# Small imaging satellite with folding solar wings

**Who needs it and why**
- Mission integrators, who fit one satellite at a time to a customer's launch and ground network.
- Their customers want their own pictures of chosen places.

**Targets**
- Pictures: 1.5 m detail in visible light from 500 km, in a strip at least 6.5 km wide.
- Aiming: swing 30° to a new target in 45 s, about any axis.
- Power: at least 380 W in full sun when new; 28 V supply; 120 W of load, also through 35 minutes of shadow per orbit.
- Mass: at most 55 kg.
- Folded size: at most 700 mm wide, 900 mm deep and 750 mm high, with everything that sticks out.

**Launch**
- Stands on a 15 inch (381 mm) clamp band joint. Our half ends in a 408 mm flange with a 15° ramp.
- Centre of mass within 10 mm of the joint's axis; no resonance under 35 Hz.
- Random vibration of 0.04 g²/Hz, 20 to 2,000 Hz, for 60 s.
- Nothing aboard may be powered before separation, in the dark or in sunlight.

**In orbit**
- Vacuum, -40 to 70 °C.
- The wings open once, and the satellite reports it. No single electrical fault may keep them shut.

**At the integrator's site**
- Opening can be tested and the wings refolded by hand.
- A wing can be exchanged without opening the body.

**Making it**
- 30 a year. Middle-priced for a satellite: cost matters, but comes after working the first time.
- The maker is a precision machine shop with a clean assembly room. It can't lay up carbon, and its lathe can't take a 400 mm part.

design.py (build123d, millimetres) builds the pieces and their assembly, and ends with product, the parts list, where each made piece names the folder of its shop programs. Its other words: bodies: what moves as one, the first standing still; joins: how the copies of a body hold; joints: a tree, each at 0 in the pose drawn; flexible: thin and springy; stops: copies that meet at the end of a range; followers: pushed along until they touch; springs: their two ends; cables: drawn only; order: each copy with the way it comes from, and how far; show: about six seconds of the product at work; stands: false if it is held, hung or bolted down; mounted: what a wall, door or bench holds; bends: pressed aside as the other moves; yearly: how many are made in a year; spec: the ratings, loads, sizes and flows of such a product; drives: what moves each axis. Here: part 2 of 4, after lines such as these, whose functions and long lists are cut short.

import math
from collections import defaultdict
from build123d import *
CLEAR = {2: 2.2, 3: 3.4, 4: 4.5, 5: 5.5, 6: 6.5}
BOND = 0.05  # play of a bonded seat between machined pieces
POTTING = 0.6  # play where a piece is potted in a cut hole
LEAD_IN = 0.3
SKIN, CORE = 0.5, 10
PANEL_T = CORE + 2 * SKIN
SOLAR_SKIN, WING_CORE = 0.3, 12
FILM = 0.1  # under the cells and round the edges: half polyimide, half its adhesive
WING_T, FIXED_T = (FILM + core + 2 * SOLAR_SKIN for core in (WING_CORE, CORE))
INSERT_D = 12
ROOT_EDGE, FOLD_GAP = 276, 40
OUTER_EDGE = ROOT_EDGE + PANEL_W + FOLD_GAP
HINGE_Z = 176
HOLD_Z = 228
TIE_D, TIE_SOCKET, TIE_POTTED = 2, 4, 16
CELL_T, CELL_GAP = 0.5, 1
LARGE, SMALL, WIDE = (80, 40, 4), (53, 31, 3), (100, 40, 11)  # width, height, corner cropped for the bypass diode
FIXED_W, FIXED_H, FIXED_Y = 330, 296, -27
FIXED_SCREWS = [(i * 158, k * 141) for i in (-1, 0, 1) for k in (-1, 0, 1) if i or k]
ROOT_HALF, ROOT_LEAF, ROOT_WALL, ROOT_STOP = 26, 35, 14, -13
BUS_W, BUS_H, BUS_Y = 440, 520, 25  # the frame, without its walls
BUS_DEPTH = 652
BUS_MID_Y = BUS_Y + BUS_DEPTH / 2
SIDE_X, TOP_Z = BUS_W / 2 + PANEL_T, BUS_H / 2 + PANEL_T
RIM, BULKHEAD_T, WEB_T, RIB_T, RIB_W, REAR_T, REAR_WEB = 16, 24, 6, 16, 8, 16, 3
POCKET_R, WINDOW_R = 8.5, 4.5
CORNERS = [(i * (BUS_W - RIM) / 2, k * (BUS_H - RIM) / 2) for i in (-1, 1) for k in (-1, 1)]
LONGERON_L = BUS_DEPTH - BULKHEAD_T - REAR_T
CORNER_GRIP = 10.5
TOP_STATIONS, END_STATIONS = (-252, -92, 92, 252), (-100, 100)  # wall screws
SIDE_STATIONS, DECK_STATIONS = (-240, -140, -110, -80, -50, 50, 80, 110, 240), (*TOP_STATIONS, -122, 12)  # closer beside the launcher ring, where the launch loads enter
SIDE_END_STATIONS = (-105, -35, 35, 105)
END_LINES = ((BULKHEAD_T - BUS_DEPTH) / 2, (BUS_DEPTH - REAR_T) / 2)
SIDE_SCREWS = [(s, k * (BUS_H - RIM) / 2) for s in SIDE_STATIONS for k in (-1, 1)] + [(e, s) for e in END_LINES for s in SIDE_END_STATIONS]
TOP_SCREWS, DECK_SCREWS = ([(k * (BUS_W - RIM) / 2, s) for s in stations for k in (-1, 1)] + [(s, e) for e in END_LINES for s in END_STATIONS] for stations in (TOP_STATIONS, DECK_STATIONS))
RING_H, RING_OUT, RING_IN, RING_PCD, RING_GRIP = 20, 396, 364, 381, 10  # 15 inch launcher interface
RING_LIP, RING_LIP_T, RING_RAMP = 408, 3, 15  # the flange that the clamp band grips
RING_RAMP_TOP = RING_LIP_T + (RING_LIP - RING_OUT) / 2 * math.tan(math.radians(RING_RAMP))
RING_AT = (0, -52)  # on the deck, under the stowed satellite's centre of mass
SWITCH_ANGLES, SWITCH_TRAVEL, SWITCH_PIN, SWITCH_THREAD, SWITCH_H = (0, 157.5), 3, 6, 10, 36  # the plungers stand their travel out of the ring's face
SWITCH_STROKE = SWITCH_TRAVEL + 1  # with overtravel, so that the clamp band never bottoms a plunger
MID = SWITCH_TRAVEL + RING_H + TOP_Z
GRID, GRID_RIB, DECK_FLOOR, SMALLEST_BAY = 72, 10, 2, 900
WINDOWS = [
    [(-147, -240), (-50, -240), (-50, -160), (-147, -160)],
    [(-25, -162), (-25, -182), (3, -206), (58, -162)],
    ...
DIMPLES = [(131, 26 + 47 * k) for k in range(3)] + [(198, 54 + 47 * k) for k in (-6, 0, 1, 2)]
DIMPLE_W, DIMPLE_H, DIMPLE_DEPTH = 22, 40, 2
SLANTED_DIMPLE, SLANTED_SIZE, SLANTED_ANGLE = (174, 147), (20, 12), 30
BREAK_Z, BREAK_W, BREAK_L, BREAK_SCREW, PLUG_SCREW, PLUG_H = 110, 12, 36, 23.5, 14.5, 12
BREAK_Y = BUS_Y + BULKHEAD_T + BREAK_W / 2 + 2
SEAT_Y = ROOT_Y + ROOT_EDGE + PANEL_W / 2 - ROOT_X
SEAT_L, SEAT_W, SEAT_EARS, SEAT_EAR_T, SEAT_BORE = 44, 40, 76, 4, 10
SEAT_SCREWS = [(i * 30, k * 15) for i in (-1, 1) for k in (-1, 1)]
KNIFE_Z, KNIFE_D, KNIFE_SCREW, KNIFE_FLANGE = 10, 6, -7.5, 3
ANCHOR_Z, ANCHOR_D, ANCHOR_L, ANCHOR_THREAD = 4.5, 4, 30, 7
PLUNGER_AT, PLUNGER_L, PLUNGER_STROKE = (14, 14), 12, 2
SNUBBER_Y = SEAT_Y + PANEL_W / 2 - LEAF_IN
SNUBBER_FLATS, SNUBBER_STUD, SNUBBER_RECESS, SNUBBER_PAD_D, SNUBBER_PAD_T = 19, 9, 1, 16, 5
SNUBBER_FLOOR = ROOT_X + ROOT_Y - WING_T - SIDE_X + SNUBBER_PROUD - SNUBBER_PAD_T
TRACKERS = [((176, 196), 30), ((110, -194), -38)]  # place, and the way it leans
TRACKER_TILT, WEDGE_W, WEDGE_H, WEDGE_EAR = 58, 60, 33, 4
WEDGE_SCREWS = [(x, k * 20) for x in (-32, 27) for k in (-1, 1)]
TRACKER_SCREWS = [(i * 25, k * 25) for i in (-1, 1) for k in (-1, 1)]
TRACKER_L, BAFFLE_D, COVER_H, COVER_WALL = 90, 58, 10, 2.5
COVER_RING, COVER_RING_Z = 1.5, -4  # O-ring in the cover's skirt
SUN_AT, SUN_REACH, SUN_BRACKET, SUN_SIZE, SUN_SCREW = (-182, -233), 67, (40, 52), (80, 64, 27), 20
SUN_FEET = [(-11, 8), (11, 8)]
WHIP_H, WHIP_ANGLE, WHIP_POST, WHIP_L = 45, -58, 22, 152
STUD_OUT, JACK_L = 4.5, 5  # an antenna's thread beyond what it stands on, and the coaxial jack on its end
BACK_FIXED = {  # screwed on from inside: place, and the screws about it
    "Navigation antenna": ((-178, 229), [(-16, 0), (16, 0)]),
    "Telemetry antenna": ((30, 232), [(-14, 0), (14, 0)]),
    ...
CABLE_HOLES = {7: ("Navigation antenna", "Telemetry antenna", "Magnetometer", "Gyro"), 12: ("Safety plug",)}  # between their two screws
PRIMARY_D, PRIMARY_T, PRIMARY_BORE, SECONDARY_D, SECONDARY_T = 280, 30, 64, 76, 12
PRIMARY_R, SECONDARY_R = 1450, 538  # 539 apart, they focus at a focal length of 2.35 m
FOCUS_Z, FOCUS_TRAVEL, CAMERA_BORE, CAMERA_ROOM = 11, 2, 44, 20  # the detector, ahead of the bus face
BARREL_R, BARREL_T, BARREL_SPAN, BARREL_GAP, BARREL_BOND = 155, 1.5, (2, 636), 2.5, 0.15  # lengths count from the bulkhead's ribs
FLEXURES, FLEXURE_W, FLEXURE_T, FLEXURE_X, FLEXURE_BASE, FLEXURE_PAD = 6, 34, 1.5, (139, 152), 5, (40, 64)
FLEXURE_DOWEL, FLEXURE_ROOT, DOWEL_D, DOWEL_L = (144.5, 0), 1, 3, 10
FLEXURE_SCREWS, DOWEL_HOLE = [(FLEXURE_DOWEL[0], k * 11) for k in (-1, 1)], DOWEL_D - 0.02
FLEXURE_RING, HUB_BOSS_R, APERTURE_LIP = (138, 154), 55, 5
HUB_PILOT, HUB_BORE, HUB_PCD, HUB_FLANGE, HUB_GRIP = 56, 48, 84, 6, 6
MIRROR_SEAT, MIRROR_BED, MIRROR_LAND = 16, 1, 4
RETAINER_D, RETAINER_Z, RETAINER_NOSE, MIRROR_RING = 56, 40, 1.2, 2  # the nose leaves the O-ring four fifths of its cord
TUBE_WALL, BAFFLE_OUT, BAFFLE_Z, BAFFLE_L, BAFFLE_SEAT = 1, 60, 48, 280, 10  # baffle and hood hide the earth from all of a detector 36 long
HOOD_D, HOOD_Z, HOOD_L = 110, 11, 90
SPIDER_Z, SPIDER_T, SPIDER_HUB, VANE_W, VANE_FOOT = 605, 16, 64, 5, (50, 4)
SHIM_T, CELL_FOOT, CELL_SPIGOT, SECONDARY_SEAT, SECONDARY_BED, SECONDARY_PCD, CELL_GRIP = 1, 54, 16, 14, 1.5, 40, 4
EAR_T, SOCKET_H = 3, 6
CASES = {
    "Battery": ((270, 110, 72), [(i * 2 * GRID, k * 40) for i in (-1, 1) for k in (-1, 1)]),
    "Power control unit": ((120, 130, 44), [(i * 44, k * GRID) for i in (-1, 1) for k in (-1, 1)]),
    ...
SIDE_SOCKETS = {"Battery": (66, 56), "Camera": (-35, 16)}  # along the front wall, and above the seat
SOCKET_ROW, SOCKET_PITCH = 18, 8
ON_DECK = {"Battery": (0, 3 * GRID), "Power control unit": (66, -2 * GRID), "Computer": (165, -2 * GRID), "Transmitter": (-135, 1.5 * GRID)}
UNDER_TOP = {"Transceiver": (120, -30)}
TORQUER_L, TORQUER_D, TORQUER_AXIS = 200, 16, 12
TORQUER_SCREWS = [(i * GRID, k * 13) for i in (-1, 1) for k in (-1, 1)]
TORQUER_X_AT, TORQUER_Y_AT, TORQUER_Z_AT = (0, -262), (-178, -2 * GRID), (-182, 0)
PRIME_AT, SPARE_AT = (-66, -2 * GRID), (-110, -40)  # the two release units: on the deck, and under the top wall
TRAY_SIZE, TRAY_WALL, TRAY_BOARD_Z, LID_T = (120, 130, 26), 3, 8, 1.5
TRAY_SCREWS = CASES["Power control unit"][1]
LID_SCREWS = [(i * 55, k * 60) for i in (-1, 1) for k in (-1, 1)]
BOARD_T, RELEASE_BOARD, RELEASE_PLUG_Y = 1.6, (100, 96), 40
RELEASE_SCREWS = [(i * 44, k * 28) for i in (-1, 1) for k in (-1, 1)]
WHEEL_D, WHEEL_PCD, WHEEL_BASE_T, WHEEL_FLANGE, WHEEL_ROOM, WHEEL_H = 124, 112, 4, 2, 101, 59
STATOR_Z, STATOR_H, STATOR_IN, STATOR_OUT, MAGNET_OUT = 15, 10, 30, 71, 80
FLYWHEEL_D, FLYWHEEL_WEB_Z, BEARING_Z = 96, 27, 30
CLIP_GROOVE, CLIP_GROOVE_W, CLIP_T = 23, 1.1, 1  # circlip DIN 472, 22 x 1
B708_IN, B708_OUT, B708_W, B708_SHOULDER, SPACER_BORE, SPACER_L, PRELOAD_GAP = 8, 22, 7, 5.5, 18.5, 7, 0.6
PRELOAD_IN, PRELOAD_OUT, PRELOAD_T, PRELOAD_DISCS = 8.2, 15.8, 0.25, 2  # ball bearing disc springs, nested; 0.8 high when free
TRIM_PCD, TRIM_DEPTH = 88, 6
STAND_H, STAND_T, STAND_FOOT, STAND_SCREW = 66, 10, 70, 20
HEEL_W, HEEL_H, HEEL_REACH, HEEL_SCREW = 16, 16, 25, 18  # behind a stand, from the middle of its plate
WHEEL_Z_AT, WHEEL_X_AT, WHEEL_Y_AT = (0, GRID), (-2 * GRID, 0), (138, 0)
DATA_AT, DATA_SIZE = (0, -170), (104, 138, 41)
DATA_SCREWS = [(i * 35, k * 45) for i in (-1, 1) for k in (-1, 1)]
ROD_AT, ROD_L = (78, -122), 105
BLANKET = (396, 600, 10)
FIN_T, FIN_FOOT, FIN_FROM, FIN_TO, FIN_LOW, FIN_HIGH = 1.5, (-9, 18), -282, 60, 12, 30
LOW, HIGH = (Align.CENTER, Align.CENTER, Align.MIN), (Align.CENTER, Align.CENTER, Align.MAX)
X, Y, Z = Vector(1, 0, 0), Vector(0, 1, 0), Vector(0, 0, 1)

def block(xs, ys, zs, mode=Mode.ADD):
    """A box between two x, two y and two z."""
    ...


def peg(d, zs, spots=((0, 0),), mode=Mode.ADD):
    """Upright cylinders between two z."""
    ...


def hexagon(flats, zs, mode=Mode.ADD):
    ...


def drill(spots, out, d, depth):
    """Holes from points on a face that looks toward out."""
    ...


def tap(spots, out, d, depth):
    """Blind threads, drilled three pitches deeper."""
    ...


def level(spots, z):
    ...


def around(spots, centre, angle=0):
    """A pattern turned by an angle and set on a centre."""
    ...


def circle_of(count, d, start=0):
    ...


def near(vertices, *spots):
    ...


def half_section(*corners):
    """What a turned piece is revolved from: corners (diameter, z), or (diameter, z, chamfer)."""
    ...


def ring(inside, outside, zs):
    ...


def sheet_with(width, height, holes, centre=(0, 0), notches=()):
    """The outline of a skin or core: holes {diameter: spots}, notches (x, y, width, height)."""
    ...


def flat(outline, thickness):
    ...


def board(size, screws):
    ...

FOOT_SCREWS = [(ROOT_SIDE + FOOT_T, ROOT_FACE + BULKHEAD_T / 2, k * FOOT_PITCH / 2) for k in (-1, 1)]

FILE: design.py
def make_anchor_pin():
    """Shoulder screw; it comes out for a fresh tie."""
    with BuildPart() as screw:
        revolve(half_section((0, -ANCHOR_L - ANCHOR_THREAD), (3, -ANCHOR_L - ANCHOR_THREAD, 0.4), (3, -ANCHOR_L), (ANCHOR_D - 0.03, -ANCHOR_L, LEAD_IN), (ANCHOR_D - 0.03, 0),
                             (7, 0), (7, 3, LEAD_IN), (0, 3)), Axis.Z)
        hexagon(2, (1.2, 3), Mode.SUBTRACT)
    return screw.part


def make_tie_eye():
    """The spliced end of the cord, which stays on the anchor pin after the cut; its throat is left off"""
    with BuildPart() as eye:
        Torus((ANCHOR_D + TIE_D) / 2, TIE_D / 2)
    return eye.part


def make_hot_knife():
    """Its own spring drives the hot blade through the tie; drawn after the cut. The screw in its flange sets its edge across the tie, so that it passes the other knife's blade."""
    stem, edge = 4 - SEAT_L / 2, -(SEAT_L + TIE_D + 1) / 2
    with BuildPart() as knife:
        with BuildSketch():
            with Locations((0, KNIFE_SCREW / 2)):
                SlotCenterToCenter(-KNIFE_SCREW, 8, rotation=90)
            with Locations((0, KNIFE_SCREW)):
                Circle(1.6, mode=Mode.SUBTRACT)
        extrude(amount=KNIFE_FLANGE)
        peg(KNIFE_D - 0.05, (-12, KNIFE_FLANGE + 1))
        peg(4, (stem, -12))
        with BuildSketch(Plane.XZ):
            Polygon((0.1, stem), (0.1, edge), (0.9, edge + 1.5), (0.9, stem), align=None)
        extrude(amount=1.75, both=True)
    return knife.part


def make_plunger_body():
    with BuildPart() as body:
        peg(5, (-PLUNGER_L, 0))
        peg(2.45, (2 - PLUNGER_L, 0), mode=Mode.SUBTRACT)
    return body.part


def make_plunger_pin():
    with BuildPart() as pin:
        revolve(half_section((0, -7), (2.4, -7), (2.4, PLUNGER_STROKE + 0.5, 0.5), (0, PLUNGER_STROKE + 0.5)), Axis.Z)
    return pin.part


def make_snubber_post():
    """Screwed into the side wall over the rear frame's rim, and set with thread lock; its recess locates the pad."""
    top = SNUBBER_FLOOR + SNUBBER_RECESS
    with BuildPart() as post:
        hexagon(SNUBBER_FLATS, (0, top))
        revolve(half_section((0, -SNUBBER_STUD), (4, -SNUBBER_STUD, 0.5), (4, -1.2), (3, -1.2), (3, 0), (0, 0)), Axis.Z)
        drill([(0, 0, top)], Z, SNUBBER_PAD_D + POTTING, SNUBBER_RECESS)
    return post.part


def make_snubber_pad():
    """70 Shore A, vacuum baked."""
    with BuildPart() as pad:
        peg(SNUBBER_PAD_D, (0, SNUBBER_PAD_T))
    return pad.part


# ---------------------------------------------------------------- bus frame: bulkhead and rear frame have x right, y up, z toward the sun

RIB_ANGLE = math.degrees(math.atan2(*FIXED_SCREWS[-1][::-1]))  # the ribs run under the fixed panel's corners to the hinge lugs
BULKHEAD_TAPS = (FIXED_SCREWS + CASES["Camera"][1] + [spot for at, lean in TRACKERS for spot in around(WEDGE_SCREWS, at, lean)] + around(TORQUER_SCREWS, TORQUER_Z_AT, 90))
HUB_SCREWS, SECONDARY_SCREWS = circle_of(4, HUB_PCD), circle_of(3, SECONDARY_PCD, 30)
FLEXURE_ANGLES = [360 * k / FLEXURES for k in range(FLEXURES)]
FLEXURE_TAPS, FLEXURE_DOWELS = ([spot for angle in FLEXURE_ANGLES for spot in around(spots, (0, 0), angle)] for spots in (FLEXURE_SCREWS, [FLEXURE_DOWEL]))
BREAK_TAPS = [(i * (BUS_W - RIM) / 2, k * BREAK_Z + j * BREAK_SCREW) for i in (-1, 1) for k in (-1, 1) for j in (-1, 1)]


def frame_pockets(outside, inside=0, boss=0):
    """The room within a frame's rim, less its ribs and a ring; inside the ring it reaches to a boss."""
    with BuildSketch() as pockets:
        Rectangle(BUS_W - 2 * RIM, BUS_H - 2 * RIM)
        Circle(outside, mode=Mode.SUBTRACT)
        if inside:
            Circle(inside)
            Circle(boss, mode=Mode.SUBTRACT)
        for angle in (RIB_ANGLE, -RIB_ANGLE):
            Rectangle(2 * BUS_H, RIB_W, rotation=angle, mode=Mode.SUBTRACT)
        fillet([v for v in pockets.vertices() if abs(v.Y) > 1], POCKET_R)
    return pockets.sketch


def wall_screw_holes(z):
    for k in (-1, 1):
        tap([(k * BUS_W / 2, s, z) for s in SIDE_END_STATIONS], X * k, 4, 10)
        tap([(s, k * BUS_H / 2, z) for s in END_STATIONS], Y * k, 4, 10)


def make_bulkhead():
    """The pale face of the bus and the telescope's backplate; its four lugs carry the wings."""
    with BuildPart() as bulkhead:
        with BuildSketch() as outline:
            Rectangle(BUS_W, BUS_H)
            with GridLocations(0, 2 * HINGE_Z, 1, 2):
                Rectangle(2 * SIDE_X, 2 * ROOT_HALF)
            fillet([v for v in outline.vertices() if abs(v.X) < SIDE_X - 1 and abs(v.Y) < BUS_H / 2 - 1], WINDOW_R)
        extrude(amount=-BULKHEAD_T)
        with BuildSketch(Plane.XY.offset(-BULKHEAD_T)):
            RectangleRounded(BUS_W - 2 * RIM, BUS_H - 2 * RIM, POCKET_R)
        extrude(amount=BULKHEAD_T - RIB_T, mode=Mode.SUBTRACT)
        extrude(Pos(0, 0, -RIB_T) * frame_pockets(FLEXURE_RING[1], FLEXURE_RING[0], HUB_BOSS_R), RIB_T - WEB_T, mode=Mode.SUBTRACT)
        with BuildSketch() as windows:
            for corners in WINDOWS:
                Polygon(*corners, align=None)
            fillet(windows.vertices(), WINDOW_R)
        extrude(amount=-WEB_T, mode=Mode.SUBTRACT)
        with BuildSketch():
            with Locations(*DIMPLES):
                RectangleRounded(DIMPLE_W, DIMPLE_H, WINDOW_R)
            with Locations(SLANTED_DIMPLE):
                RectangleRounded(*SLANTED_SIZE, WINDOW_R, rotation=SLANTED_ANGLE)
        extrude(amount=-DIMPLE_DEPTH, mode=Mode.SUBTRACT)
        drill([(0, 0, 0)], Z, HUB_PILOT, RIB_T)
        drill(level(HUB_SCREWS, 0), Z, CLEAR[4], RIB_T)
        drill(level(HUB_SCREWS, 0), Z, 8, RIB_T - HUB_GRIP)
        tap(level(BULKHEAD_TAPS, 0), Z, 4, 8)
        drill([(x, y, 0) for at, screws in [*BACK_FIXED.values(), (SUN_AT, SUN_FEET)] for x, y in around(screws, at)], Z, CLEAR[4], WEB_T)
        for d, names in CABLE_HOLES.items():
            drill([(*BACK_FIXED[name][0], 0) for name in names], Z, d, WEB_T)
        tap(level(FLEXURE_TAPS, -RIB_T), -Z, 4, 9)
        drill(level(FLEXURE_DOWELS, -RIB_T), -Z, DOWEL_D, DOWEL_L - FLEXURE_BASE + 2)
        tap(level(BREAK_TAPS, -BULKHEAD_T), -Z, 4, 9)
        drill(level(CORNERS, 0), Z, CLEAR[5], BULKHEAD_T)
        drill(level(CORNERS, 0), Z, 9.5, BULKHEAD_T - CORNER_GRIP)
        wall_screw_holes(-BULKHEAD_T / 2)
        for k in (-1, 1):
            tap([(k * SIDE_X, i * HINGE_Z + z, -BULKHEAD_T / 2) for i in (-1, 1) for _, _, z in FOOT_SCREWS], X * k, 5, 13)
    return bulkhead.part


def make_rear_frame():
    """Aperture plate; the barrel passes through it without touching"""
    aperture = BARREL_R + BARREL_T + BARREL_GAP
    with BuildPart() as frame:
        Box(BUS_W, BUS_H, REAR_T, align=HIGH)
        extrude(frame_pockets(aperture + APERTURE_LIP), REAR_WEB - REAR_T, mode=Mode.SUBTRACT)
        drill([(0, 0, 0)], Z, 2 * aperture, REAR_T)
        drill(level(CORNERS, 0), Z, CLEAR[5], REAR_T)
        drill(level(CORNERS, -REAR_T), -Z, 9.5, REAR_T - CORNER_GRIP)
        wall_screw_holes(-REAR_T / 2)
    return frame.part


LONGERON_Y = (END_LINES[0] + BULKHEAD_T / 2 + END_LINES[1] - REAR_T / 2) / 2  # its middle, from that of the walls


def make_longeron():
    """Square bar along y, tapped through for a side wall and for the top wall or deck"""
    with BuildPart() as longeron:
        Box(RIM, LONGERON_L, RIM)
        for k in (-1, 1):
            tap([(0, k * LONGERON_L / 2, 0)], Y * k, 5, 11)
        drill([(RIM / 2, s - LONGERON_Y, 0) for s in SIDE_STATIONS], X, 4, RIM)
        drill([(0, s - LONGERON_Y, RIM / 2) for s in DECK_STATIONS], Z, 4, RIM)
    return longeron.part


STAND_SCREWS = [(-STAND_SCREW, 0), (STAND_SCREW, 0), (0, -HEEL_SCREW)]
WHEEL_SCREWS, RING_SCREWS = circle_of(4, WHEEL_PCD), circle_of(16, RING_PCD, 11.25)
SWITCHES = [circle_of(1, RING_PCD, angle)[0] for angle in SWITCH_ANGLES]
DECK_TAPS = ([spot for name, at in ON_DECK.items() for spot in around(CASES[name][1], at)] + around(TRAY_SCREWS, PRIME_AT) + around(WHEEL_SCREWS, WHEEL_Z_AT)
             + around(TORQUER_SCREWS, TORQUER_X_AT) + around(TORQUER_SCREWS, TORQUER_Y_AT, 90))
DECK_STAND_SCREWS = around(STAND_SCREWS, WHEEL_X_AT, -90) + around(STAND_SCREWS, WHEEL_Y_AT)


def make_deck():
    with BuildSketch() as bays:
        Rectangle(BUS_W - 2 * RIM, BUS_DEPTH - 2 * BULKHEAD_T)
        with Locations(RING_AT):
            Circle(RING_OUT / 2, mode=Mode.SUBTRACT)
            Circle(RING_IN / 2)
        with GridLocations(GRID, 0, 5, 1):
            Rectangle(GRID_RIB, BUS_DEPTH, mode=Mode.SUBTRACT)
        with GridLocations(0, GRID, 1, 7):
            Rectangle(BUS_W, GRID_RIB, mode=Mode.SUBTRACT)
        with Locations(ON_DECK["Transmitter"]):
            Rectangle(CASES["Transmitter"][0][0], GRID, mode=Mode.SUBTRACT)
        with Locations(WHEEL_Y_AT):
            Rectangle(HEEL_W, HEEL_REACH, align=(Align.CENTER, Align.MAX), mode=Mode.SUBTRACT)
    with BuildPart() as deck:
        Box(2 * SIDE_X, BUS_DEPTH, PANEL_T, align=HIGH)
        with BuildSketch():
            add([bay for bay in bays.faces() if bay.area > SMALLEST_BAY])
            offset(amount=-POCKET_R)
            offset(amount=POCKET_R)
        extrude(amount=DECK_FLOOR - PANEL_T, mode=Mode.SUBTRACT)
        for d, spots in ((4, DECK_TAPS), (5, around(RING_SCREWS, RING_AT)), (CLEAR[4], DECK_SCREWS + DECK_STAND_SCREWS), (10, around(SWITCHES, RING_AT))):
            drill(level(spots, 0), Z, d, PANEL_T)
    return deck.part


def make_launcher_ring():
    """The satellite's half of a 15 inch clamp band joint; its lower face is the parting plane, where the launcher's half presses the switches"""
    with BuildPart() as piece:
        revolve(half_section((RING_IN, 0), (RING_LIP, 0), (RING_LIP, RING_LIP_T), (RING_OUT, RING_RAMP_TOP), (RING_OUT, RING_H), (RING_IN, RING_H)), Axis.Z)
        drill(level(RING_SCREWS, 0), -Z, CLEAR[5], RING_H)
        drill(level(RING_SCREWS, 0), -Z, 9.5, RING_H - RING_GRIP)
        drill(level(SWITCHES, 0), -Z, SWITCH_PIN + 1, RING_H)
    return piece.part


# ---------------------------------------------------------------- walls, z outward but for their front edges

SEATS = [(SEAT_Y - BUS_MID_Y, k * HOLD_Z) for k in (-1, 1)]
SNUBBERS = [(SNUBBER_Y - BUS_MID_Y, k * HINGE_Z) for k in (-1, 1)]
SIDE_TAPS = [spot for at in SEATS for spot in around(SEAT_SCREWS, at)] + SNUBBERS
SIDE_BREAKS = [(BREAK_Y - BUS_MID_Y, k * BREAK_Z) for k in (-1, 1)]
SIDE_NOTCHES = [(-BUS_DEPTH / 2, k * HINGE_Z, 2 * BULKHEAD_T + 1, 2 * (ROOT_HALF + WINDOW_R) + 1) for k in (-1, 1)] + [(*at, BREAK_W + 2, BREAK_L + 2) for at in SIDE_BREAKS]
TOP_TAPS = [spot for name, at in UNDER_TOP.items() for spot in around(CASES[name][1], at)] + around(TRAY_SCREWS, SPARE_AT)
TOP_THROUGH = TOP_SCREWS + around(DATA_SCREWS, DATA_AT)


def make_side_skin():
    return flat(sheet_with(BUS_DEPTH, BUS_H, {CLEAR[4]: SIDE_SCREWS + SIDE_TAPS}, notches=SIDE_NOTCHES), SKIN)


def make_side_core():
    return flat(sheet_with(BUS_DEPTH, BUS_H, {INSERT_D + POTTING: SIDE_SCREWS + SIDE_TAPS}, notches=SIDE_NOTCHES), CORE)


def make_top_skin():
    return flat(sheet_with(2 * SIDE_X, BUS_DEPTH, {CLEAR[4]: TOP_THROUGH + TOP_TAPS, CLEAR[6]: [ROD_AT]}), SKIN)


def make_top_core():
    return flat(sheet_with(2 * SIDE_X, BUS_DEPTH, {INSERT_D + POTTING: TOP_THROUGH + TOP_TAPS + [ROD_AT]}), CORE)


def bobbin(bore, waist=8):
    """Potted in the core between the skins."""
    with BuildPart() as insert:
        revolve(half_section((bore, 0), (INSERT_D, 0), (INSERT_D, 2), (waist, 2), (waist, CORE - 2), (INSERT_D, CORE - 2), (INSERT_D, CORE), (bore, CORE)), Axis.Z)
    return insert.part


def make_plain_insert():
    return bobbin(CLEAR[4])


def make_tapped_insert():
    return bobbin(4)


def make_antenna_insert():
    return bobbin(CLEAR[6], 10)


def make_wall_socket():
    """Looks out through a side wall, which comes off over it; z = 0 on the wall's face."""
    rim, middle = BUS_Y + BULKHEAD_T - BREAK_Y, -PANEL_T - RIM / 2
    with BuildPart() as socket:
        Box(BREAK_W, BREAK_L, PANEL_T + RIM, align=HIGH)
        block((rim, rim + EAR_T), (-BREAK_SCREW - 4.5, BREAK_SCREW + 4.5), (middle - 7, middle + 7))
        drill([(rim + EAR_T, k * BREAK_SCREW, middle) for k in (-1, 1)], X, CLEAR[4], EAR_T)
        drill([(0, k * PLUG_SCREW, 0) for k in (-1, 1)], Z, 3, 7)
    return socket.part


def make_wall_plug():
    """Its leads leave sideways, under the stowed wing."""
    with BuildPart() as plug:
        Box(BREAK_W, 2 * PLUG_SCREW - 8, PLUG_H, align=LOW)
        Box(BREAK_W, BREAK_L, EAR_T, align=LOW)
        drill([(0, k * PLUG_SCREW, EAR_T) for k in (-1, 1)], Z, CLEAR[3], EAR_T)
    return plug.part


def make_grommet(bore, hole, flange, wall):
    shank = hole - POTTING / 2
    with BuildPart() as grommet:
        revolve(half_section((bore, -wall), (shank, -wall, LEAD_IN), (shank, 0), (flange, 0), (flange, 1.5), (bore, 1.5, 0.5)), Axis.Z)
    return grommet.part


def make_blanket():
    return flat(sheet_with(*BLANKET[:2], {22: [ROD_AT]}, notches=[(*DATA_AT, DATA_SIZE[0] + 2, DATA_SIZE[1] + 2)]), BLANKET[2])

def make_radiator_fin():
    """White fin under two screws of the top wall's right edge; x = 0 on their line."""
    inside, outside = FIN_FOOT
    with BuildPart() as fin:
        with BuildSketch(Plane.XZ.offset(-FIN_TO)) as section:
            Polygon((inside, 0), (outside, 0), (outside, FIN_HIGH), (outside - FIN_T, FIN_HIGH), (outside - FIN_T, FIN_T), (inside, FIN_T), align=None)
            fillet(near(section.vertices(), (outside - FIN_T, FIN_T)), FIN_T)
            fillet(near(section.vertices(), (outside, 0)), 2 * FIN_T)
        extrude(amount=FIN_TO - FIN_FROM)
        with BuildSketch(Plane.YZ):
            Polygon((FIN_FROM, FIN_LOW), (FIN_TO, FIN_HIGH), (FIN_FROM, FIN_HIGH), align=None)
        extrude(amount=outside, mode=Mode.SUBTRACT)
        drill([(0, s, FIN_T) for s in TOP_STATIONS[:2]], Z, CLEAR[4], FIN_T)
    return fin.part


# ---------------------------------------------------------------- fittings on the bus face and top: z away from their seat

STAND_OFF_L, STAND_OFF_THREAD = BUS_Y - FIXED_Y - FIXED_T, 10.5
TRACKER_FACE = Pos(0, 0, WEDGE_H) * Rot(0, TRACKER_TILT, 0)


def make_stand_off():
    with BuildPart() as post:
        hexagon(8, (0, STAND_OFF_L))
        revolve(half_section((0, -6), (4, -6, 0.5), (4, -1.2), (3, -1.2), (3, 0), (0, 0)), Axis.Z)
        tap([(0, 0, STAND_OFF_L)], Z, 4, STAND_OFF_THREAD)
    return post.part


def make_tracker_wedge():
    slope, back = math.tan(math.radians(TRACKER_TILT)), -23
    top = 2 * WEDGE_H - 5
    toe, crest, ends = (WEDGE_H - WEDGE_EAR) / slope, (WEDGE_H - top) / slope, (WEDGE_SCREWS[0][0] - 5, WEDGE_SCREWS[-1][0] + 5)
    with BuildPart() as wedge:
        with BuildSketch(Plane.XZ) as outline:
            Polygon((ends[0], 0), (ends[1], 0), (ends[1], WEDGE_EAR), (toe, WEDGE_EAR), (crest, top), (back, top), (back, WEDGE_EAR), (ends[0], WEDGE_EAR), align=None)
            fillet(near(outline.vertices(), (toe, WEDGE_EAR), (back, WEDGE_EAR)), 4.2)
            with Locations((-9, 20)):
                Circle(9, mode=Mode.SUBTRACT)
        extrude(amount=WEDGE_W / 2, both=True)
        drill(level(WEDGE_SCREWS, WEDGE_EAR), Z, CLEAR[4], WEDGE_EAR)
        tap([(TRACKER_FACE * Pos(*spot)).position for spot in TRACKER_SCREWS], Plane(TRACKER_FACE).z_dir, 3, 7)
    return wedge.part


def make_star_tracker():
    with BuildPart() as tracker:
        with BuildSketch():
            RectangleRounded(WEDGE_W, WEDGE_W, 4)
        extrude(amount=EAR_T)
        revolve(half_section((0, EAR_T), (50, EAR_T), (50, 30, 2), (42, 30), (42, 42), (BAFFLE_D, TRACKER_L - 14), (BAFFLE_D, TRACKER_L, 0.5), (BAFFLE_D - 3, TRACKER_L),
                             (30, 46), (0, 46)), Axis.Z)
        block((-8, 8), (20, 30), (10, 20))
        drill(level(TRACKER_SCREWS, EAR_T), Z, CLEAR[3], EAR_T)
    return tracker.part


def make_tracker_cover():
    """Pushed over the baffle's mouth, where its O-ring grips, and taken off before flight."""
    bore, groove, outside, rim = BAFFLE_D + 0.2, BAFFLE_D + 2.6, BAFFLE_D + 2 * COVER_WALL, COVER_WALL - COVER_H
    with BuildPart() as cover:
        revolve(half_section((0, 0), (bore, 0), (bore, COVER_RING_Z + 1), (groove, COVER_RING_Z + 1), (groove, COVER_RING_Z - 1), (bore, COVER_RING_Z - 1), (bore, rim, 0.5),
                             (outside, rim), (outside, COVER_WALL, 1), (0, COVER_WALL)), Axis.Z)
    return cover.part


def make_cover_ring():
    with BuildPart() as o_ring:
        Torus(BAFFLE_D / 2 + 0.65, COVER_RING / 2)
    return o_ring.part


def make_sensor_bracket():
    """Truss that holds the sun sensor ahead of the wings."""
    width, height = SUN_BRACKET
    y, z0, z1 = height / 2 - 3.5, 12, SUN_REACH - 12
    with BuildPart() as bracket:
        with BuildSketch(Plane.YZ):
            Rectangle(height, SUN_REACH, align=(Align.CENTER, Align.MIN))
            with BuildSketch(mode=Mode.SUBTRACT) as windows:
                Polygon((-y, z0), (y - 5, z0), (-y, z1 - 5), align=None)
                Polygon((y, z1), (5 - y, z1), (y, z0 + 5), align=None)
                fillet(windows.vertices(), WINDOW_R)
        extrude(amount=width / 2, both=True)
        tap(level(SUN_FEET, 0), -Z, 4, 7.5)
        tap([(0, k * SUN_SCREW, SUN_REACH) for k in (-1, 1)], Z, 4, 7.5)
    return bracket.part


def make_sun_sensor():
    screws = [(0, k * SUN_SCREW, SUN_SIZE[2]) for k in (-1, 1)]
    with BuildPart() as sensor:
        Box(*SUN_SIZE, align=LOW)
        chamfer(sensor.edges(), 1.5)
        drill([(-8, 0, SUN_SIZE[2])], Z, 14, 3)
        drill(screws, Z, CLEAR[4], SUN_SIZE[2])
        drill(screws, Z, 8, SUN_SIZE[2] - 4)
        block((25, 35), (-8, 8), (-SOCKET_H, 0))
    return sensor.part


def make_sensor_cover():
    """Taped over the sun sensor's window until flight."""
    with BuildPart() as cover:
        with BuildSketch():
            RectangleRounded(30, 30, 2)
        extrude(amount=2)
    return cover.part


def make_whip_mount():
    screws, along = BACK_FIXED["Whip mount"][1], X.rotate(Axis.Z, WHIP_ANGLE)
    with BuildPart() as mount:
        with BuildSketch():
            RectangleRounded(36, 50, 3)
        extrude(amount=WEB_T)
        with BuildSketch():
            RectangleRounded(WHIP_POST, WHIP_POST, 3, rotation=WHIP_ANGLE)
        extrude(amount=WHIP_H + 8)
        drill(level(screws, WEB_T), Z, 4, WEB_T)
        drill([along * WHIP_POST / 2 + Z * WHIP_H], along, CLEAR[6], WHIP_POST)
    return mount.part


def whip(base, rod, length, wall):
    """Its hollow M6 stud goes through a wall, takes a nut, and ends in a coaxial jack."""
    stud = wall + STUD_OUT
    with BuildPart() as antenna:
        revolve(half_section((0, -stud - JACK_L), (4.5, -stud - JACK_L), (4.5, -stud), (6, -stud, 0.5), (6, 0), (base, 0), (base, 10), (rod, 16), (rod, length, 1), (0, length)), Axis.Z)
    return antenna.part


def make_whip():
    return whip(12, 6, WHIP_L, WHIP_POST)


def make_rod_antenna():
    return whip(16, 8, ROD_L, PANEL_T)


def potted(name, size, radius):
    """A plain block that is screwed on from behind."""
    with BuildPart() as unit:
        Box(*size, align=LOW)
        fillet(unit.edges().filter_by(Axis.Z) + unit.edges().group_by(Axis.Z)[-1], radius)
        drill(level(BACK_FIXED[name][1], 0), -Z, 4, 8)
    return unit.part


def make_navigation_antenna():
    size = (80, 52, 18)
    with BuildPart() as antenna:
        add(potted("Navigation antenna", size, 2))
        peg(5, (size[2], size[2] + 1), [(-9, 8)])  # the patch's feed pin
    return antenna.part


def make_magnetometer():
    return potted("Magnetometer", (34, 48, 26), 6)


def make_gyro():
    return potted("Gyro", (36, 56, 28), 6)


def make_telemetry_base():
    with BuildPart() as base:
        revolve(half_section((0, 0), (54, 0), (54, 9, 1), (44, 9), (44, 52), (0, 52)), Axis.Z)
        with PolarLocations(22, 6):
            with Locations((0, 0, 30)):
                Box(10, 7, 26, mode=Mode.SUBTRACT)
        drill(level(BACK_FIXED["Telemetry antenna"][1], 0), -Z, 4, 8)
    return base.part


def make_telemetry_cone():
    with BuildPart() as cone:
        revolve(half_section((0, 52), (46, 52), (46, 60), (34, 76), (10, 92), (0, 93)), Axis.Z)
    return cone.part


def make_safety_plug():
    with BuildPart() as plug:
        revolve(half_section((0, 0), (42, 0), (42, 9, 1), (34, 9), (34, 12), (40, 12), (40, 24, 3), (0, 24)), Axis.Z)
        drill(level(BACK_FIXED["Safety plug"][1], 0), -Z, 4, 8)
    return plug.part


def make_data_antenna():
    with BuildPart() as antenna:
        Box(*DATA_SIZE, align=LOW)
        chamfer(antenna.edges().filter_by(Axis.Z), 2)
        drill(level(DATA_SCREWS, 0), -Z, 4, 11)
    return antenna.part


def make_data_plug():
    with BuildPart() as plug:
        Box(18, 30, 16, align=LOW)
        chamfer(plug.edges().group_by(Axis.Z)[-1], 3)
    return plug.part


# ---------------------------------------------------------------- telescope: z along its axis


def make_barrel():
    """Spaces the mirrors; its lay-up doesn't grow with heat."""
    return ring(2 * BARREL_R, 2 * (BARREL_R + BARREL_T), BARREL_SPAN)


def make_flexure():
    """Dowelled to the bulkhead and bonded in the barrel; its blade gives as the bulkhead grows with heat. x = 0 on the telescope's axis."""
    (toe, heel), (low, high) = FLEXURE_X, FLEXURE_PAD
    with BuildPart() as flexure:
        with BuildSketch(Plane.XZ) as outline:
            Polygon((toe, 0), (heel, 0), (heel, low), (BARREL_R, low), (BARREL_R, high), (heel - FLEXURE_T, high), (heel - FLEXURE_T, FLEXURE_BASE), (toe, FLEXURE_BASE), align=None)
            fillet(near(outline.vertices(), (heel, low), (heel - FLEXURE_T, FLEXURE_BASE)), FLEXURE_ROOT)
        extrude(amount=FLEXURE_W / 2, both=True)
        peg(2 * (BARREL_R - BARREL_BOND), (0, high), mode=Mode.INTERSECT)
        drill(level(FLEXURE_SCREWS, FLEXURE_BASE), Z, CLEAR[4], FLEXURE_BASE)
        drill(level([FLEXURE_DOWEL], FLEXURE_BASE), Z, DOWEL_HOLE, FLEXURE_BASE)
    return flexure.part


def make_mirror_hub():
    """Two narrow lands carry the primary mirror on rings of silicone, thick enough to give as the hub grows with heat."""
    pilot, land, waist, relief = HUB_PILOT - 0.06, PRIMARY_BORE - 2 * MIRROR_BED, PRIMARY_BORE - 7, RETAINER_D - 1.5
    low, high, top = MIRROR_SEAT + MIRROR_LAND, RETAINER_Z - MIRROR_LAND, BAFFLE_Z - 0.5
    with BuildPart() as hub:
        revolve(half_section((HUB_BORE, -4), (pilot, -4, 0.5), (pilot, 0), (HUB_PCD + 12, 0), (HUB_PCD + 12, HUB_FLANGE), (72, HUB_FLANGE), (72, MIRROR_SEAT), (land, MIRROR_SEAT),
                             (land, low), (waist, low), (waist, high), (land, high), (land, RETAINER_Z, 0.5), (relief, RETAINER_Z), (relief, RETAINER_Z + 2), (RETAINER_D, RETAINER_Z + 2),
                             (RETAINER_D, top, 0.7), (HUB_BORE, top)), Axis.Z)
        drill(level(HUB_SCREWS, HUB_FLANGE), Z, 4, HUB_FLANGE)
    return hub.part


def make_retainer(stock=0):
    """M56 x 1, with stock for the thread, and holes for a hook spanner. It seats on the hub, presses an O-ring on the mirror, and carries the baffle."""
    bore, socket, nose, outside = RETAINER_D - stock, BAFFLE_OUT + 2 * BARREL_BOND, PRIMARY_BORE - 0.4, PRIMARY_BORE + 10
    under, top = RETAINER_Z + RETAINER_NOSE, BAFFLE_Z + BAFFLE_SEAT
    with BuildPart() as nut:
        revolve(half_section((bore, RETAINER_Z), (nose, RETAINER_Z), (nose, under), (outside, under), (outside, BAFFLE_Z, 0.5), (PRIMARY_BORE, BAFFLE_Z), (PRIMARY_BORE, top),
                             (socket, top, 0.5), (socket, BAFFLE_Z), (bore, BAFFLE_Z)), Axis.Z)
        for k in (-1, 1):
            drill([(k * outside / 2, 0, (under + BAFFLE_Z) / 2)], X * k, 3, 4)
    return nut.part


def make_mirror_ring():
    with BuildPart() as o_ring:
        Torus((PRIMARY_BORE + MIRROR_RING) / 2, MIRROR_RING / 2)
    return o_ring.part


def make_baffle():
    return ring(BAFFLE_OUT - 2 * TUBE_WALL, BAFFLE_OUT, (0, BAFFLE_L))


def make_hood():
    return ring(HOOD_D - 2 * TUBE_WALL, HOOD_D, (0, HOOD_L))


def sag(radius, d):
    return radius - math.sqrt(radius**2 - (d / 2) ** 2)


def make_primary_mirror():
    """Drawn as a sphere, and without the pockets that lighten its back"""
    lip = (PRIMARY_BORE / 2, PRIMARY_T - sag(PRIMARY_R, PRIMARY_D) + sag(PRIMARY_R, PRIMARY_BORE))
    with BuildPart() as mirror:
        with BuildSketch(Plane.XZ):
            with BuildLine():
                Polyline(lip, (PRIMARY_BORE / 2, 0.5), (PRIMARY_BORE / 2 + 0.5, 0), (60, 0), (PRIMARY_D / 2, 18), (PRIMARY_D / 2, PRIMARY_T))
                RadiusArc((PRIMARY_D / 2, PRIMARY_T), lip, PRIMARY_R)
            make_face()
        revolve(axis=Axis.Z)
    return mirror.part


def make_spider():
    """Bonded in the barrel's mouth by three feet; z = 0 on the face toward the primary mirror."""
    reach, (foot_l, foot_t) = BARREL_R - BARREL_BOND, VANE_FOOT
    with BuildPart() as spider:
        with BuildSketch() as outline:
            with PolarLocations(reach, 3, 90):
                Rectangle(foot_l, foot_l)
            Circle(reach - foot_t, mode=Mode.SUBTRACT)
            with PolarLocations(reach / 2, 3, 90):
                Rectangle(reach, VANE_W)
            Circle(SPIDER_HUB / 2)
            Circle(reach, mode=Mode.INTERSECT)
            on_vane = lambda v: min(abs(Vector(v).rotate(Axis.Z, -90 - 120 * k).Y) for k in range(3)) < VANE_W / 2 + 0.01 and abs(v.Y) > 1
            fillet([v for v in outline.vertices() if on_vane(v) and Vector(v).length < reach - 1], POCKET_R)
        extrude(amount=-SPIDER_T)
        drill([(0, 0, 0)], Z, CELL_SPIGOT + 2 * BARREL_BOND, SPIDER_T)
        drill(level(SECONDARY_SCREWS, 0), Z, CLEAR[4], SPIDER_T)
        drill(level(SECONDARY_SCREWS, -SPIDER_T), -Z, 9, SPIDER_T - CELL_GRIP)
    return spider.part


def make_focus_shim():
    """Lapped at collimation, to set the secondary mirror's distance and tilt."""
    with BuildPart() as shim:
        peg(CELL_FOOT, (0, SHIM_T))
        drill([(0, 0, SHIM_T)], Z, CELL_SPIGOT + 1, SHIM_T)
        drill(level(SECONDARY_SCREWS, SHIM_T), Z, CLEAR[4], SHIM_T)
    return shim.part


def make_secondary_cell():
    """Holds the secondary mirror by a ring of silicone round its rim, and carries the hood. After collimation its spigot is bonded in the spider."""
    seat, bore, top = HOOD_D - 2 * TUBE_WALL - 2 * BARREL_BOND, SECONDARY_D + 2 * SECONDARY_BED, SECONDARY_SEAT + 5
    with BuildPart() as cell:
        revolve(half_section((0, -9), (CELL_SPIGOT, -9, 0.5), (CELL_SPIGOT, 0), (CELL_FOOT, 0), (CELL_FOOT, 4), (HOOD_D, HOOD_Z - 1.5), (HOOD_D, HOOD_Z), (seat, HOOD_Z), (seat, top, 0.5),
                             (bore, top, 0.5), (bore, SECONDARY_SEAT), (SECONDARY_D - 8, SECONDARY_SEAT), (SECONDARY_D - 8, SECONDARY_SEAT - 1), (0, SECONDARY_SEAT - 1)), Axis.Z)
        tap(level(SECONDARY_SCREWS, 0), -Z, 4, 8.5)
    return cell.part


def make_secondary_mirror():
    vertex, edge = (0, SECONDARY_T), (SECONDARY_D / 2, SECONDARY_T - sag(SECONDARY_R, SECONDARY_D))
    with BuildPart() as mirror:
        with BuildSketch(Plane.XZ):
            with BuildLine():
                Polyline(vertex, (0, 0), (SECONDARY_D / 2 - 1, 0), (SECONDARY_D / 2, 1), edge)
                TangentArc(vertex, edge, tangent=(1, 0))
            make_face()
        revolve(axis=Axis.Z)
    return mirror.part


# ---------------------------------------------------------------- equipment: z away from its seat


def make_case(name):
    """A bought unit with a flange and sockets."""
    (length, width, height), screws = CASES[name]
    with BuildPart() as unit:
        Box(length, width, height, align=LOW)
        chamfer(unit.edges().filter_by(Axis.Z), 3)
        Box(2 * screws[-1][0] + 14, 2 * screws[-1][1] + 14, EAR_T, align=LOW)
        drill(level(screws, EAR_T), Z, CLEAR[4], EAR_T)
        if name in SIDE_SOCKETS:
            x, z = SIDE_SOCKETS[name]
            block((x - 15, x + 15), (-width / 2 - SOCKET_H, -width / 2), (z - 6, z + 6))
        else:
            for x in (-SOCKET_ROW, SOCKET_ROW):
                block((x - 6, x + 6), (12 - width / 2, width / 2 - 12), (height, height + SOCKET_H))
        if name == "Camera":
            drill([(0, 0, 0)], -Z, CAMERA_BORE, CAMERA_ROOM)
    return unit.part


def make_focal_plane():
    """The camera's detector, on the stage that focuses it."""
    with BuildPart() as stage:
        peg(CAMERA_BORE - 0.1, (FOCUS_Z, CAMERA_ROOM - FOCUS_TRAVEL))
    return stage.part


def make_torquer():
    with BuildPart() as torquer:
        with Locations((0, 0, TORQUER_AXIS)):
            Cylinder(TORQUER_D / 2, TORQUER_L, rotation=(0, 90, 0))
        with GridLocations(2 * GRID, 0, 2, 1):
            Box(12, 36, EAR_T, align=LOW)
            Box(12, TORQUER_D + 2, 2 * TORQUER_AXIS - 2, align=LOW)
        drill(level(TORQUER_SCREWS, EAR_T), Z, CLEAR[4], EAR_T)
    return torquer.part


def make_separation_switch():
    """Screwed into the deck over the launcher ring; open while its plunger is pressed."""
    with BuildPart() as switch:
        revolve(half_section((SWITCH_PIN + 0.05, -SWITCH_THREAD), (10, -SWITCH_THREAD, 0.8), (10, 0), (18, 0), (18, SWITCH_H, 2), (0, SWITCH_H), (0, SWITCH_STROKE), (SWITCH_PIN + 0.05, SWITCH_STROKE)), Axis.Z)
    return switch.part


def make_switch_plunger():
    tip = -PANEL_T - RING_H - SWITCH_TRAVEL
    with BuildPart() as plunger:
        revolve(half_section((0, tip), (SWITCH_PIN, tip, 1), (SWITCH_PIN, 0), (0, 0)), Axis.Z)
    return plunger.part


def make_tray():
    """Housing of a release board."""
    length, width, height = TRAY_SIZE
    with BuildPart() as tray:
        with BuildSketch():
            RectangleRounded(length, 2 * TRAY_SCREWS[-1][1] + 14, 4)
        extrude(amount=EAR_T)
        Box(length, width, height, align=LOW)
        with BuildSketch(Plane.XY.offset(EAR_T)) as room:
            Rectangle(length - 2 * TRAY_WALL, width - 2 * TRAY_WALL)
            with Locations(*LID_SCREWS):
                RectangleRounded(12, 12, 3, mode=Mode.SUBTRACT)
            fillet([v for v in room.vertices() if abs(v.X) > length / 2 - TRAY_WALL - 0.1 or abs(v.Y) > width / 2 - TRAY_WALL - 0.1], 4.2)
        extrude(amount=height, mode=Mode.SUBTRACT)
        peg(7, (EAR_T, TRAY_BOARD_Z), RELEASE_SCREWS)
        drill(level(RELEASE_SCREWS, TRAY_BOARD_Z), Z, 3, TRAY_BOARD_Z)
        tap(level(LID_SCREWS, height), Z, 3, 7)
        drill(level(TRAY_SCREWS, EAR_T), Z, CLEAR[4], EAR_T)
    return tray.part


def make_tray_lid():
    with BuildPart() as lid:
        with BuildSketch():
            RectangleRounded(*TRAY_SIZE[:2], 1)
            with GridLocations(0, 2 * RELEASE_PLUG_Y, 1, 2):
                RectangleRounded(RELEASE_BOARD[0] - 6, 16, 3, mode=Mode.SUBTRACT)
            with Locations(*LID_SCREWS):
                Circle(CLEAR[3] / 2, mode=Mode.SUBTRACT)
        extrude(amount=LID_T)
    return lid.part


def make_release_board():
    """Timer, arm switch, a fire switch for one knife of each seat, and an input for each wing's contacts."""
    return board(RELEASE_BOARD, RELEASE_SCREWS)


# ---------------------------------------------------------------- reaction wheel: z along its axis

BEARING_TOP, WHEEL_LEAD_Z, WHEEL_LEAD_HOLE, WHEEL_WALL = BEARING_Z + 2 * B708_W + SPACER_L, 10, 5, 1.5
JOURNAL_TOP, FLYWHEEL_TOP, TRIM_HOLES = BEARING_TOP + PRELOAD_GAP, FLYWHEEL_WEB_Z + 3, circle_of(6, TRIM_PCD)


def make_wheel_base():
    """The inner rings slide on its journal at every temperature, so that the disc springs alone set their preload."""
    pilot, boss, journal = WHEEL_ROOM - 0.1, STATOR_IN - BOND, B708_IN - 0.015
    with BuildPart() as base:
        revolve(half_section((0, 0), (WHEEL_D, 0), (WHEEL_D, WHEEL_BASE_T), (pilot, WHEEL_BASE_T), (pilot, WHEEL_BASE_T + 1.5, 0.5), (36, WHEEL_BASE_T + 1.5), (36, STATOR_Z),
                             (boss, STATOR_Z), (boss, STATOR_Z + STATOR_H, 0.5), (11, STATOR_Z + STATOR_H), (11, BEARING_Z), (journal, BEARING_Z),
                             (journal, JOURNAL_TOP, LEAD_IN), (0, JOURNAL_TOP)), Axis.Z)
        tap([(0, 0, JOURNAL_TOP)], Z, 4, 11)
        drill(level(WHEEL_SCREWS, WHEEL_BASE_T), Z, CLEAR[4], WHEEL_BASE_T)
    return base.part


def make_flywheel():
    """Its steel grows as the bearings do. Their outer rings are bonded between a shoulder and a circlip; set screws in the rim balance the finished rotor."""
    seat, bore, foot = MAGNET_OUT + BOND, B708_OUT + 0.02, STATOR_Z - 1
    groove = BEARING_Z - CLIP_GROOVE_W
    with BuildPart() as wheel:
        revolve(half_section((seat, foot, 0.5), (FLYWHEEL_D, foot, 0.5), (FLYWHEEL_D, FLYWHEEL_TOP, 0.5), (28, FLYWHEEL_TOP), (28, BEARING_TOP + 2, 0.5), (19, BEARING_TOP + 2), (19, BEARING_TOP),
                             (bore, BEARING_TOP), (bore, BEARING_Z), (CLIP_GROOVE, BEARING_Z), (CLIP_GROOVE, groove), (bore, groove), (bore, FLYWHEEL_WEB_Z, 0.4),
                             (MAGNET_OUT - 4, FLYWHEEL_WEB_Z), (MAGNET_OUT - 4, STATOR_Z + STATOR_H), (seat, STATOR_Z + STATOR_H)), Axis.Z)
        tap(level(TRIM_HOLES, FLYWHEEL_TOP), Z, 3, TRIM_DEPTH)
    return wheel.part


def make_bearing_spacer():
    """Between the outer rings: the two bearings stand back to back."""
    with BuildPart() as spacer:
        revolve(half_section((SPACER_BORE, 0), (B708_OUT - 0.05, 0), (B708_OUT - 0.05, SPACER_L, LEAD_IN), (SPACER_BORE, SPACER_L)), Axis.Z)
    return spacer.part


def make_preload_spring():
    """Its inner edge presses on the upper bearing's inner ring, and its rim on the washer. The nested discs are drawn as one"""
    thick = PRELOAD_DISCS * PRELOAD_T
    with BuildPart() as discs:
        revolve(half_section((PRELOAD_IN, 0), (PRELOAD_OUT, PRELOAD_GAP - thick), (PRELOAD_OUT, PRELOAD_GAP), (PRELOAD_IN, thick)), Axis.Z)
    return discs.part


def make_wheel_stator():
    with BuildPart() as stator:
        revolve(half_section((STATOR_IN, STATOR_Z, 0.5), (STATOR_OUT, STATOR_Z), (STATOR_OUT, STATOR_Z + STATOR_H), (STATOR_IN, STATOR_Z + STATOR_H)), Axis.Z)
        with Locations(Rot(0, 0, 45)):
            block((22, 32), (-5, 5), (WHEEL_LEAD_Z - 2.5, STATOR_Z))
    return stator.part


def make_wheel_magnets():
    with BuildPart() as rotor:
        revolve(half_section((STATOR_OUT + 1, STATOR_Z), (MAGNET_OUT, STATOR_Z), (MAGNET_OUT, STATOR_Z + STATOR_H, 0.5), (STATOR_OUT + 1, STATOR_Z + STATOR_H)), Axis.Z)
    return rotor.part


def make_wheel_cover():
    outside, flange, way = WHEEL_ROOM + 2 * WHEEL_WALL, WHEEL_BASE_T + WHEEL_FLANGE, X.rotate(Axis.Z, 45)
    with BuildPart() as cover:
        revolve(half_section((0, WHEEL_H - WHEEL_WALL), (WHEEL_ROOM, WHEEL_H - WHEEL_WALL), (WHEEL_ROOM, WHEEL_BASE_T, 0.5), (WHEEL_D, WHEEL_BASE_T), (WHEEL_D, flange), (outside, flange),
                             (outside, WHEEL_H, 0.8), (0, WHEEL_H)), Axis.Z)
        drill(level(WHEEL_SCREWS, flange), Z, CLEAR[4], WHEEL_FLANGE)
        drill([way * outside / 2 + Z * WHEEL_LEAD_Z], way, WHEEL_LEAD_HOLE, 4)
    return cover.part


def make_circlip():
    with BuildPart() as clip:
        with BuildSketch():
            Circle(CLIP_GROOVE / 2)
            with Locations((0.4, 0)):
                Circle(9.4, mode=Mode.SUBTRACT)
            with PolarLocations(9, 2, -22, 88):
                Circle(1.9)
                Circle(1, mode=Mode.SUBTRACT)
            Rectangle(CLIP_GROOVE, 3, align=(Align.MIN, Align.CENTER), mode=Mode.SUBTRACT)
        extrude(amount=CLIP_T)
    return clip.part


def make_wheel_stand():
    """Holds a wheel on edge; the screw in its heel keeps it from rocking. y up from the deck."""
    with BuildPart() as stand:
        with BuildSketch() as outline:
            Rectangle(STAND_FOOT, STAND_H, align=(Align.CENTER, Align.MIN))
            with Locations((0, STAND_H)):
                Circle(WHEEL_D / 2)
                Circle(WHEEL_PCD / 2 - 10, mode=Mode.SUBTRACT)
            fillet(near(outline.vertices(), *[(k * STAND_FOOT / 2, 15) for k in (-1, 1)]), POCKET_R)
        extrude(amount=STAND_T / 2, both=True)
        block((-HEEL_W / 2, HEEL_W / 2), (0, HEEL_H), (-HEEL_REACH, 0))
        drill(level(around(WHEEL_SCREWS, (0, STAND_H), 45), STAND_T / 2), Z, 4, STAND_T)
        tap([(x, 0, z) for x, z in STAND_SCREWS], -Y, 4, 10)
    return stand.part


def make_bearing_inner():
    """Its high shoulder, on top, takes the thrust."""
    with BuildPart() as inner:
        revolve(half_section((B708_IN, 0, LEAD_IN), (11, 0), (11, B708_SHOULDER), (12.5, B708_SHOULDER), (12.5, B708_W), (B708_IN, B708_W, LEAD_IN)), Axis.Z)
    return inner.part


def make_bearing_outer():
    """With the balls and their cage drawn as one band"""
    band = B708_SHOULDER - 0.03
    with BuildPart() as outer:
        revolve(half_section((11.1, 1.5), (18.5, 1.5), (18.5, 0), (B708_OUT, 0, LEAD_IN), (B708_OUT, B708_W, LEAD_IN), (18.5, B708_W), (18.5, band), (11.1, band)), Axis.Z)
    return outer.part


# ---------------------------------------------------------------- standard parts


def make_cap_screw(d, length):
    head, key = {2: (3.8, 1.5), 3: (5.5, 2.5), 4: (7, 3), 5: (8.5, 4)}[d]
    with BuildPart() as screw:
        revolve(half_section((0, -length), (d, -length, 0.12 * d), (d, 0), (head, 0), (head, d, 0.1 * d), (0, d)), Axis.Z)
        hexagon(key, (0.45 * d, d), Mode.SUBTRACT)
    return screw.part


def make_button_screw(d, length):
    head, high = 1.9 * d, 0.55 * d
    with BuildPart() as screw:
        revolve(half_section((0, -length), (d, -length, 0.12 * d), (d, 0), (head, 0), (head, 0.15 * high), (0.9 * head, 0.4 * high), (0.41 * head, high), (0, high)), Axis.Z)
        hexagon({3: 2, 4: 2.5}[d], (0.4 * high, high), Mode.SUBTRACT)
    return screw.part


def make_set_screw(d, length):
    with BuildPart() as screw:
        revolve(half_section((0, -length), (d, -length, 0.12 * d), (d, 0), (0, 0)), Axis.Z)
        hexagon(d / 2, (-d / 2, 0), Mode.SUBTRACT)
    return screw.part


def make_nut(d, flats, high):
    with BuildPart() as nut:
        hexagon(flats, (0, high))
        peg(d, (0, high), mode=Mode.SUBTRACT)
    return nut.part


def make_lock_nut():
    """M6, with a nylon insert."""
    with BuildPart() as nut:
        hexagon(10, (0, 5.2))
        revolve(half_section((0, 5.2), (9.4, 5.2), (9.4, 7, 0.7), (0, 7)), Axis.Z)
        peg(6, (0, 7), mode=Mode.SUBTRACT)
    return nut.part


def make_dowel(d, length):
    with BuildPart() as pin:
        revolve(half_section((0, 0), (d, 0, LEAD_IN), (d, length, LEAD_IN), (0, length)), Axis.Z)
    return pin.part


# ---------------------------------------------------------------- where each copy goes, and in what order

PLACES, BODIES = defaultdict(list), defaultdict(list, bus=[])
JOINS, ORDER, JOINTS, STOPS, SPRINGS, FOLLOWERS, BENDS, DRIVES = [], [], [], [], [], [], [], []

CENTRE = Pos(0, 0, MID)
FACING, SIDEWAYS, OVER = Location(Plane.XZ), Location(Plane.YZ), Rot(180, 0, 0)
WINGS = {"right": CENTRE, "left": CENTRE * Rot(0, 180, 0)}
FACE = CENTRE * Pos(0, BUS_Y, 0) * FACING
REAR = CENTRE * Pos(0, BUS_Y + BUS_DEPTH - REAR_T, 0) * FACING
INSIDE = FACE * Pos(0, 0, -RIB_T) * OVER
SPIDER = FACE * Pos(0, 0, -RIB_T - SPIDER_Z)
FIXED = CENTRE * Pos(0, FIXED_Y, 0) * FACING
DECK, TOP = CENTRE * Pos(0, BUS_MID_Y, -BUS_H / 2), CENTRE * Pos(0, BUS_MID_Y, TOP_Z)
SIDES = {side: wing * Pos(SIDE_X, BUS_MID_Y, 0) * SIDEWAYS for side, wing in WINGS.items()}
PANELS = {f"{side} {which}": wing * Pos(edge, 0, 0) * FACING for side, wing in WINGS.items() for which, edge in (("inner", ROOT_EDGE), ("outer", OUTER_EDGE))}
STANDS = {"x": DECK * Pos(*WHEEL_X_AT) * SIDEWAYS, "y": DECK * Pos(*WHEEL_Y_AT) * Location(Plane((0, 0, 0), -X, Y))}
WHEELS = {axis: STANDS[axis] * Pos(0, STAND_H, STAND_T / 2) * Rot(0, 0, turn) for axis, turn in (("x", 135), ("y", -45))} | {"z": DECK * Pos(*WHEEL_Z_AT) * Rot(0, 0, -90)}
UNITS = {name: DECK * Pos(*at) for name, at in ON_DECK.items()} | {name: TOP * Pos(*at, -PANEL_T) * Rot(0, 180, 0) for name, at in UNDER_TOP.items()} | {"Camera": FACE}
TORQUERS = [DECK * Pos(*TORQUER_X_AT), DECK * Pos(*TORQUER_Y_AT) * Rot(0, 0, -90), FACE * Pos(*TORQUER_Z_AT, -WEB_T) * OVER * Rot(0, 0, 90)]
WEDGES = [FACE * Pos(*at) * Rot(0, 0, lean) for at, lean in TRACKERS]
TRAYS = {"prime": DECK * Pos(*PRIME_AT), "spare": TOP * Pos(*SPARE_AT, -PANEL_T) * Rot(0, 180, 0)}
RING, SUN_SENSOR = DECK * Pos(*RING_AT), FACE * Pos(*SUN_AT, SUN_REACH)
WHIP = FACE * Pos(*BACK_FIXED["Whip mount"][0], WHIP_H) * Rot(0, 0, WHIP_ANGLE) * Pos(WHIP_POST / 2) * Rot(0, 90, 0)
DATA_PLUG = TOP * Pos(*DATA_AT) * Pos(DATA_SIZE[0] / 2, 35, 29) * Rot(0, 90, 0)
STRING_KINDS = {"Large": (LARGE, (1, 6, 9, 10)), "Small": (SMALL, (1, 2, 3)), "Wide": (WIDE, (6,))}


def point(frame, *xyz):
    return (frame * Pos(*xyz)).position


def way(frame, direction):
    return [round(c, 4) for c in point(frame, *direction) - frame.position]


def put(piece, place, body="bus"):
    """Places the next copy of a piece, and gives its name."""
    PLACES[piece].append(place)
    BODIES[body].append(name := f"{piece}-{len(PLACES[piece])}")
    return name


def step(copies, frame, direction=Z, travel=30):
    return {"put": copies, "from": way(frame, direction), "travel": travel}


def group(name, first, *steps):
    ORDER.append({"group": name, "steps": [{"put": [first]}, *steps]})
    return "@" + name


def join(copies, to, how):
    JOINS.extend([copy, to, how] for copy in copies)


def screws(kind, frame, spots, z, body="bus"):
    """The step that drives screws down the frame's z, their heads seating at z."""
    return step([put(kind + ", thread lock", frame * Pos(*spot, z), body) for spot in spots], frame)


def from_behind(kind, frame, spots, z):
    return screws(kind, frame * OVER, [(x, -y) for x, y in spots], -z)


def sandwich(frame, back, core, front, inserts, body="bus", skin_t=SKIN, core_t=CORE):
    """Bonds a panel whose front is the frame's z = 0; gives its two skins and the steps after the back one."""
    back, core, front = (put(piece, frame * Pos(0, 0, z), body) for piece, z in ((back, -core_t - 2 * skin_t), (core, -core_t - skin_t), (front, -skin_t)))
    inserts = [put(piece, frame * Pos(0, 0, -core_t - skin_t) * place, body) for piece, place in inserts]
    for skin in (back, front):
        join([core, *inserts], skin, "glue")
    return back, front, [step([core], frame), step(inserts, frame), step([front], frame)]

def substrate(frame, name, core_t, inserts, body="bus"):
    """A solar panel's sandwich with its film and edge tape; the film's face is the frame's z = 0. Gives the skins, the film and the steps after the back skin."""
    under = frame * Pos(0, 0, -FILM)
    back, front, steps = sandwich(under, f"{name} skin", f"{name} core", f"{name} skin", inserts, body, SOLAR_SKIN, core_t)
    film, tape = put(f"{name} film", under, body), put(f"{name} edge tape", under * Pos(0, 0, -core_t - 2 * SOLAR_SKIN), body)
    JOINS.extend([[film, front, "glue"], [tape, front, "glue"], [tape, back, "glue"]])
    return back, front, film, [*steps, step([film], frame), {"put": [tape], "in_place": "wound"}]


def bobbins(plain, tapped=()):
    return [("Plain insert", Pos(*spot)) for spot in plain] + [("Tapped insert", Pos(*spot)) for spot in tapped]


def lay_cells(frame, film, columns, body="bus"):
    """columns: kind, count, x, top, and whether the plus end is up; in a string, each column is turned against the one before."""
    copies = []
    for kind, count, x, top, plus_up in columns:
        length = count * (STRING_KINDS[kind][0][1] + CELL_GAP) - CELL_GAP
        place = Pos(x, top - length) * Rot(0, 0, 180) if plus_up else Pos(x, top)
        copies += [put(f"{kind} {part} x{count}", frame * place, body) for part in ("cells", "tabs")]
    join(copies, film, "glue")  # an elastic bond of silicone, 0.15 thick, lets the aluminium grow under the cells
    return step(copies, frame)
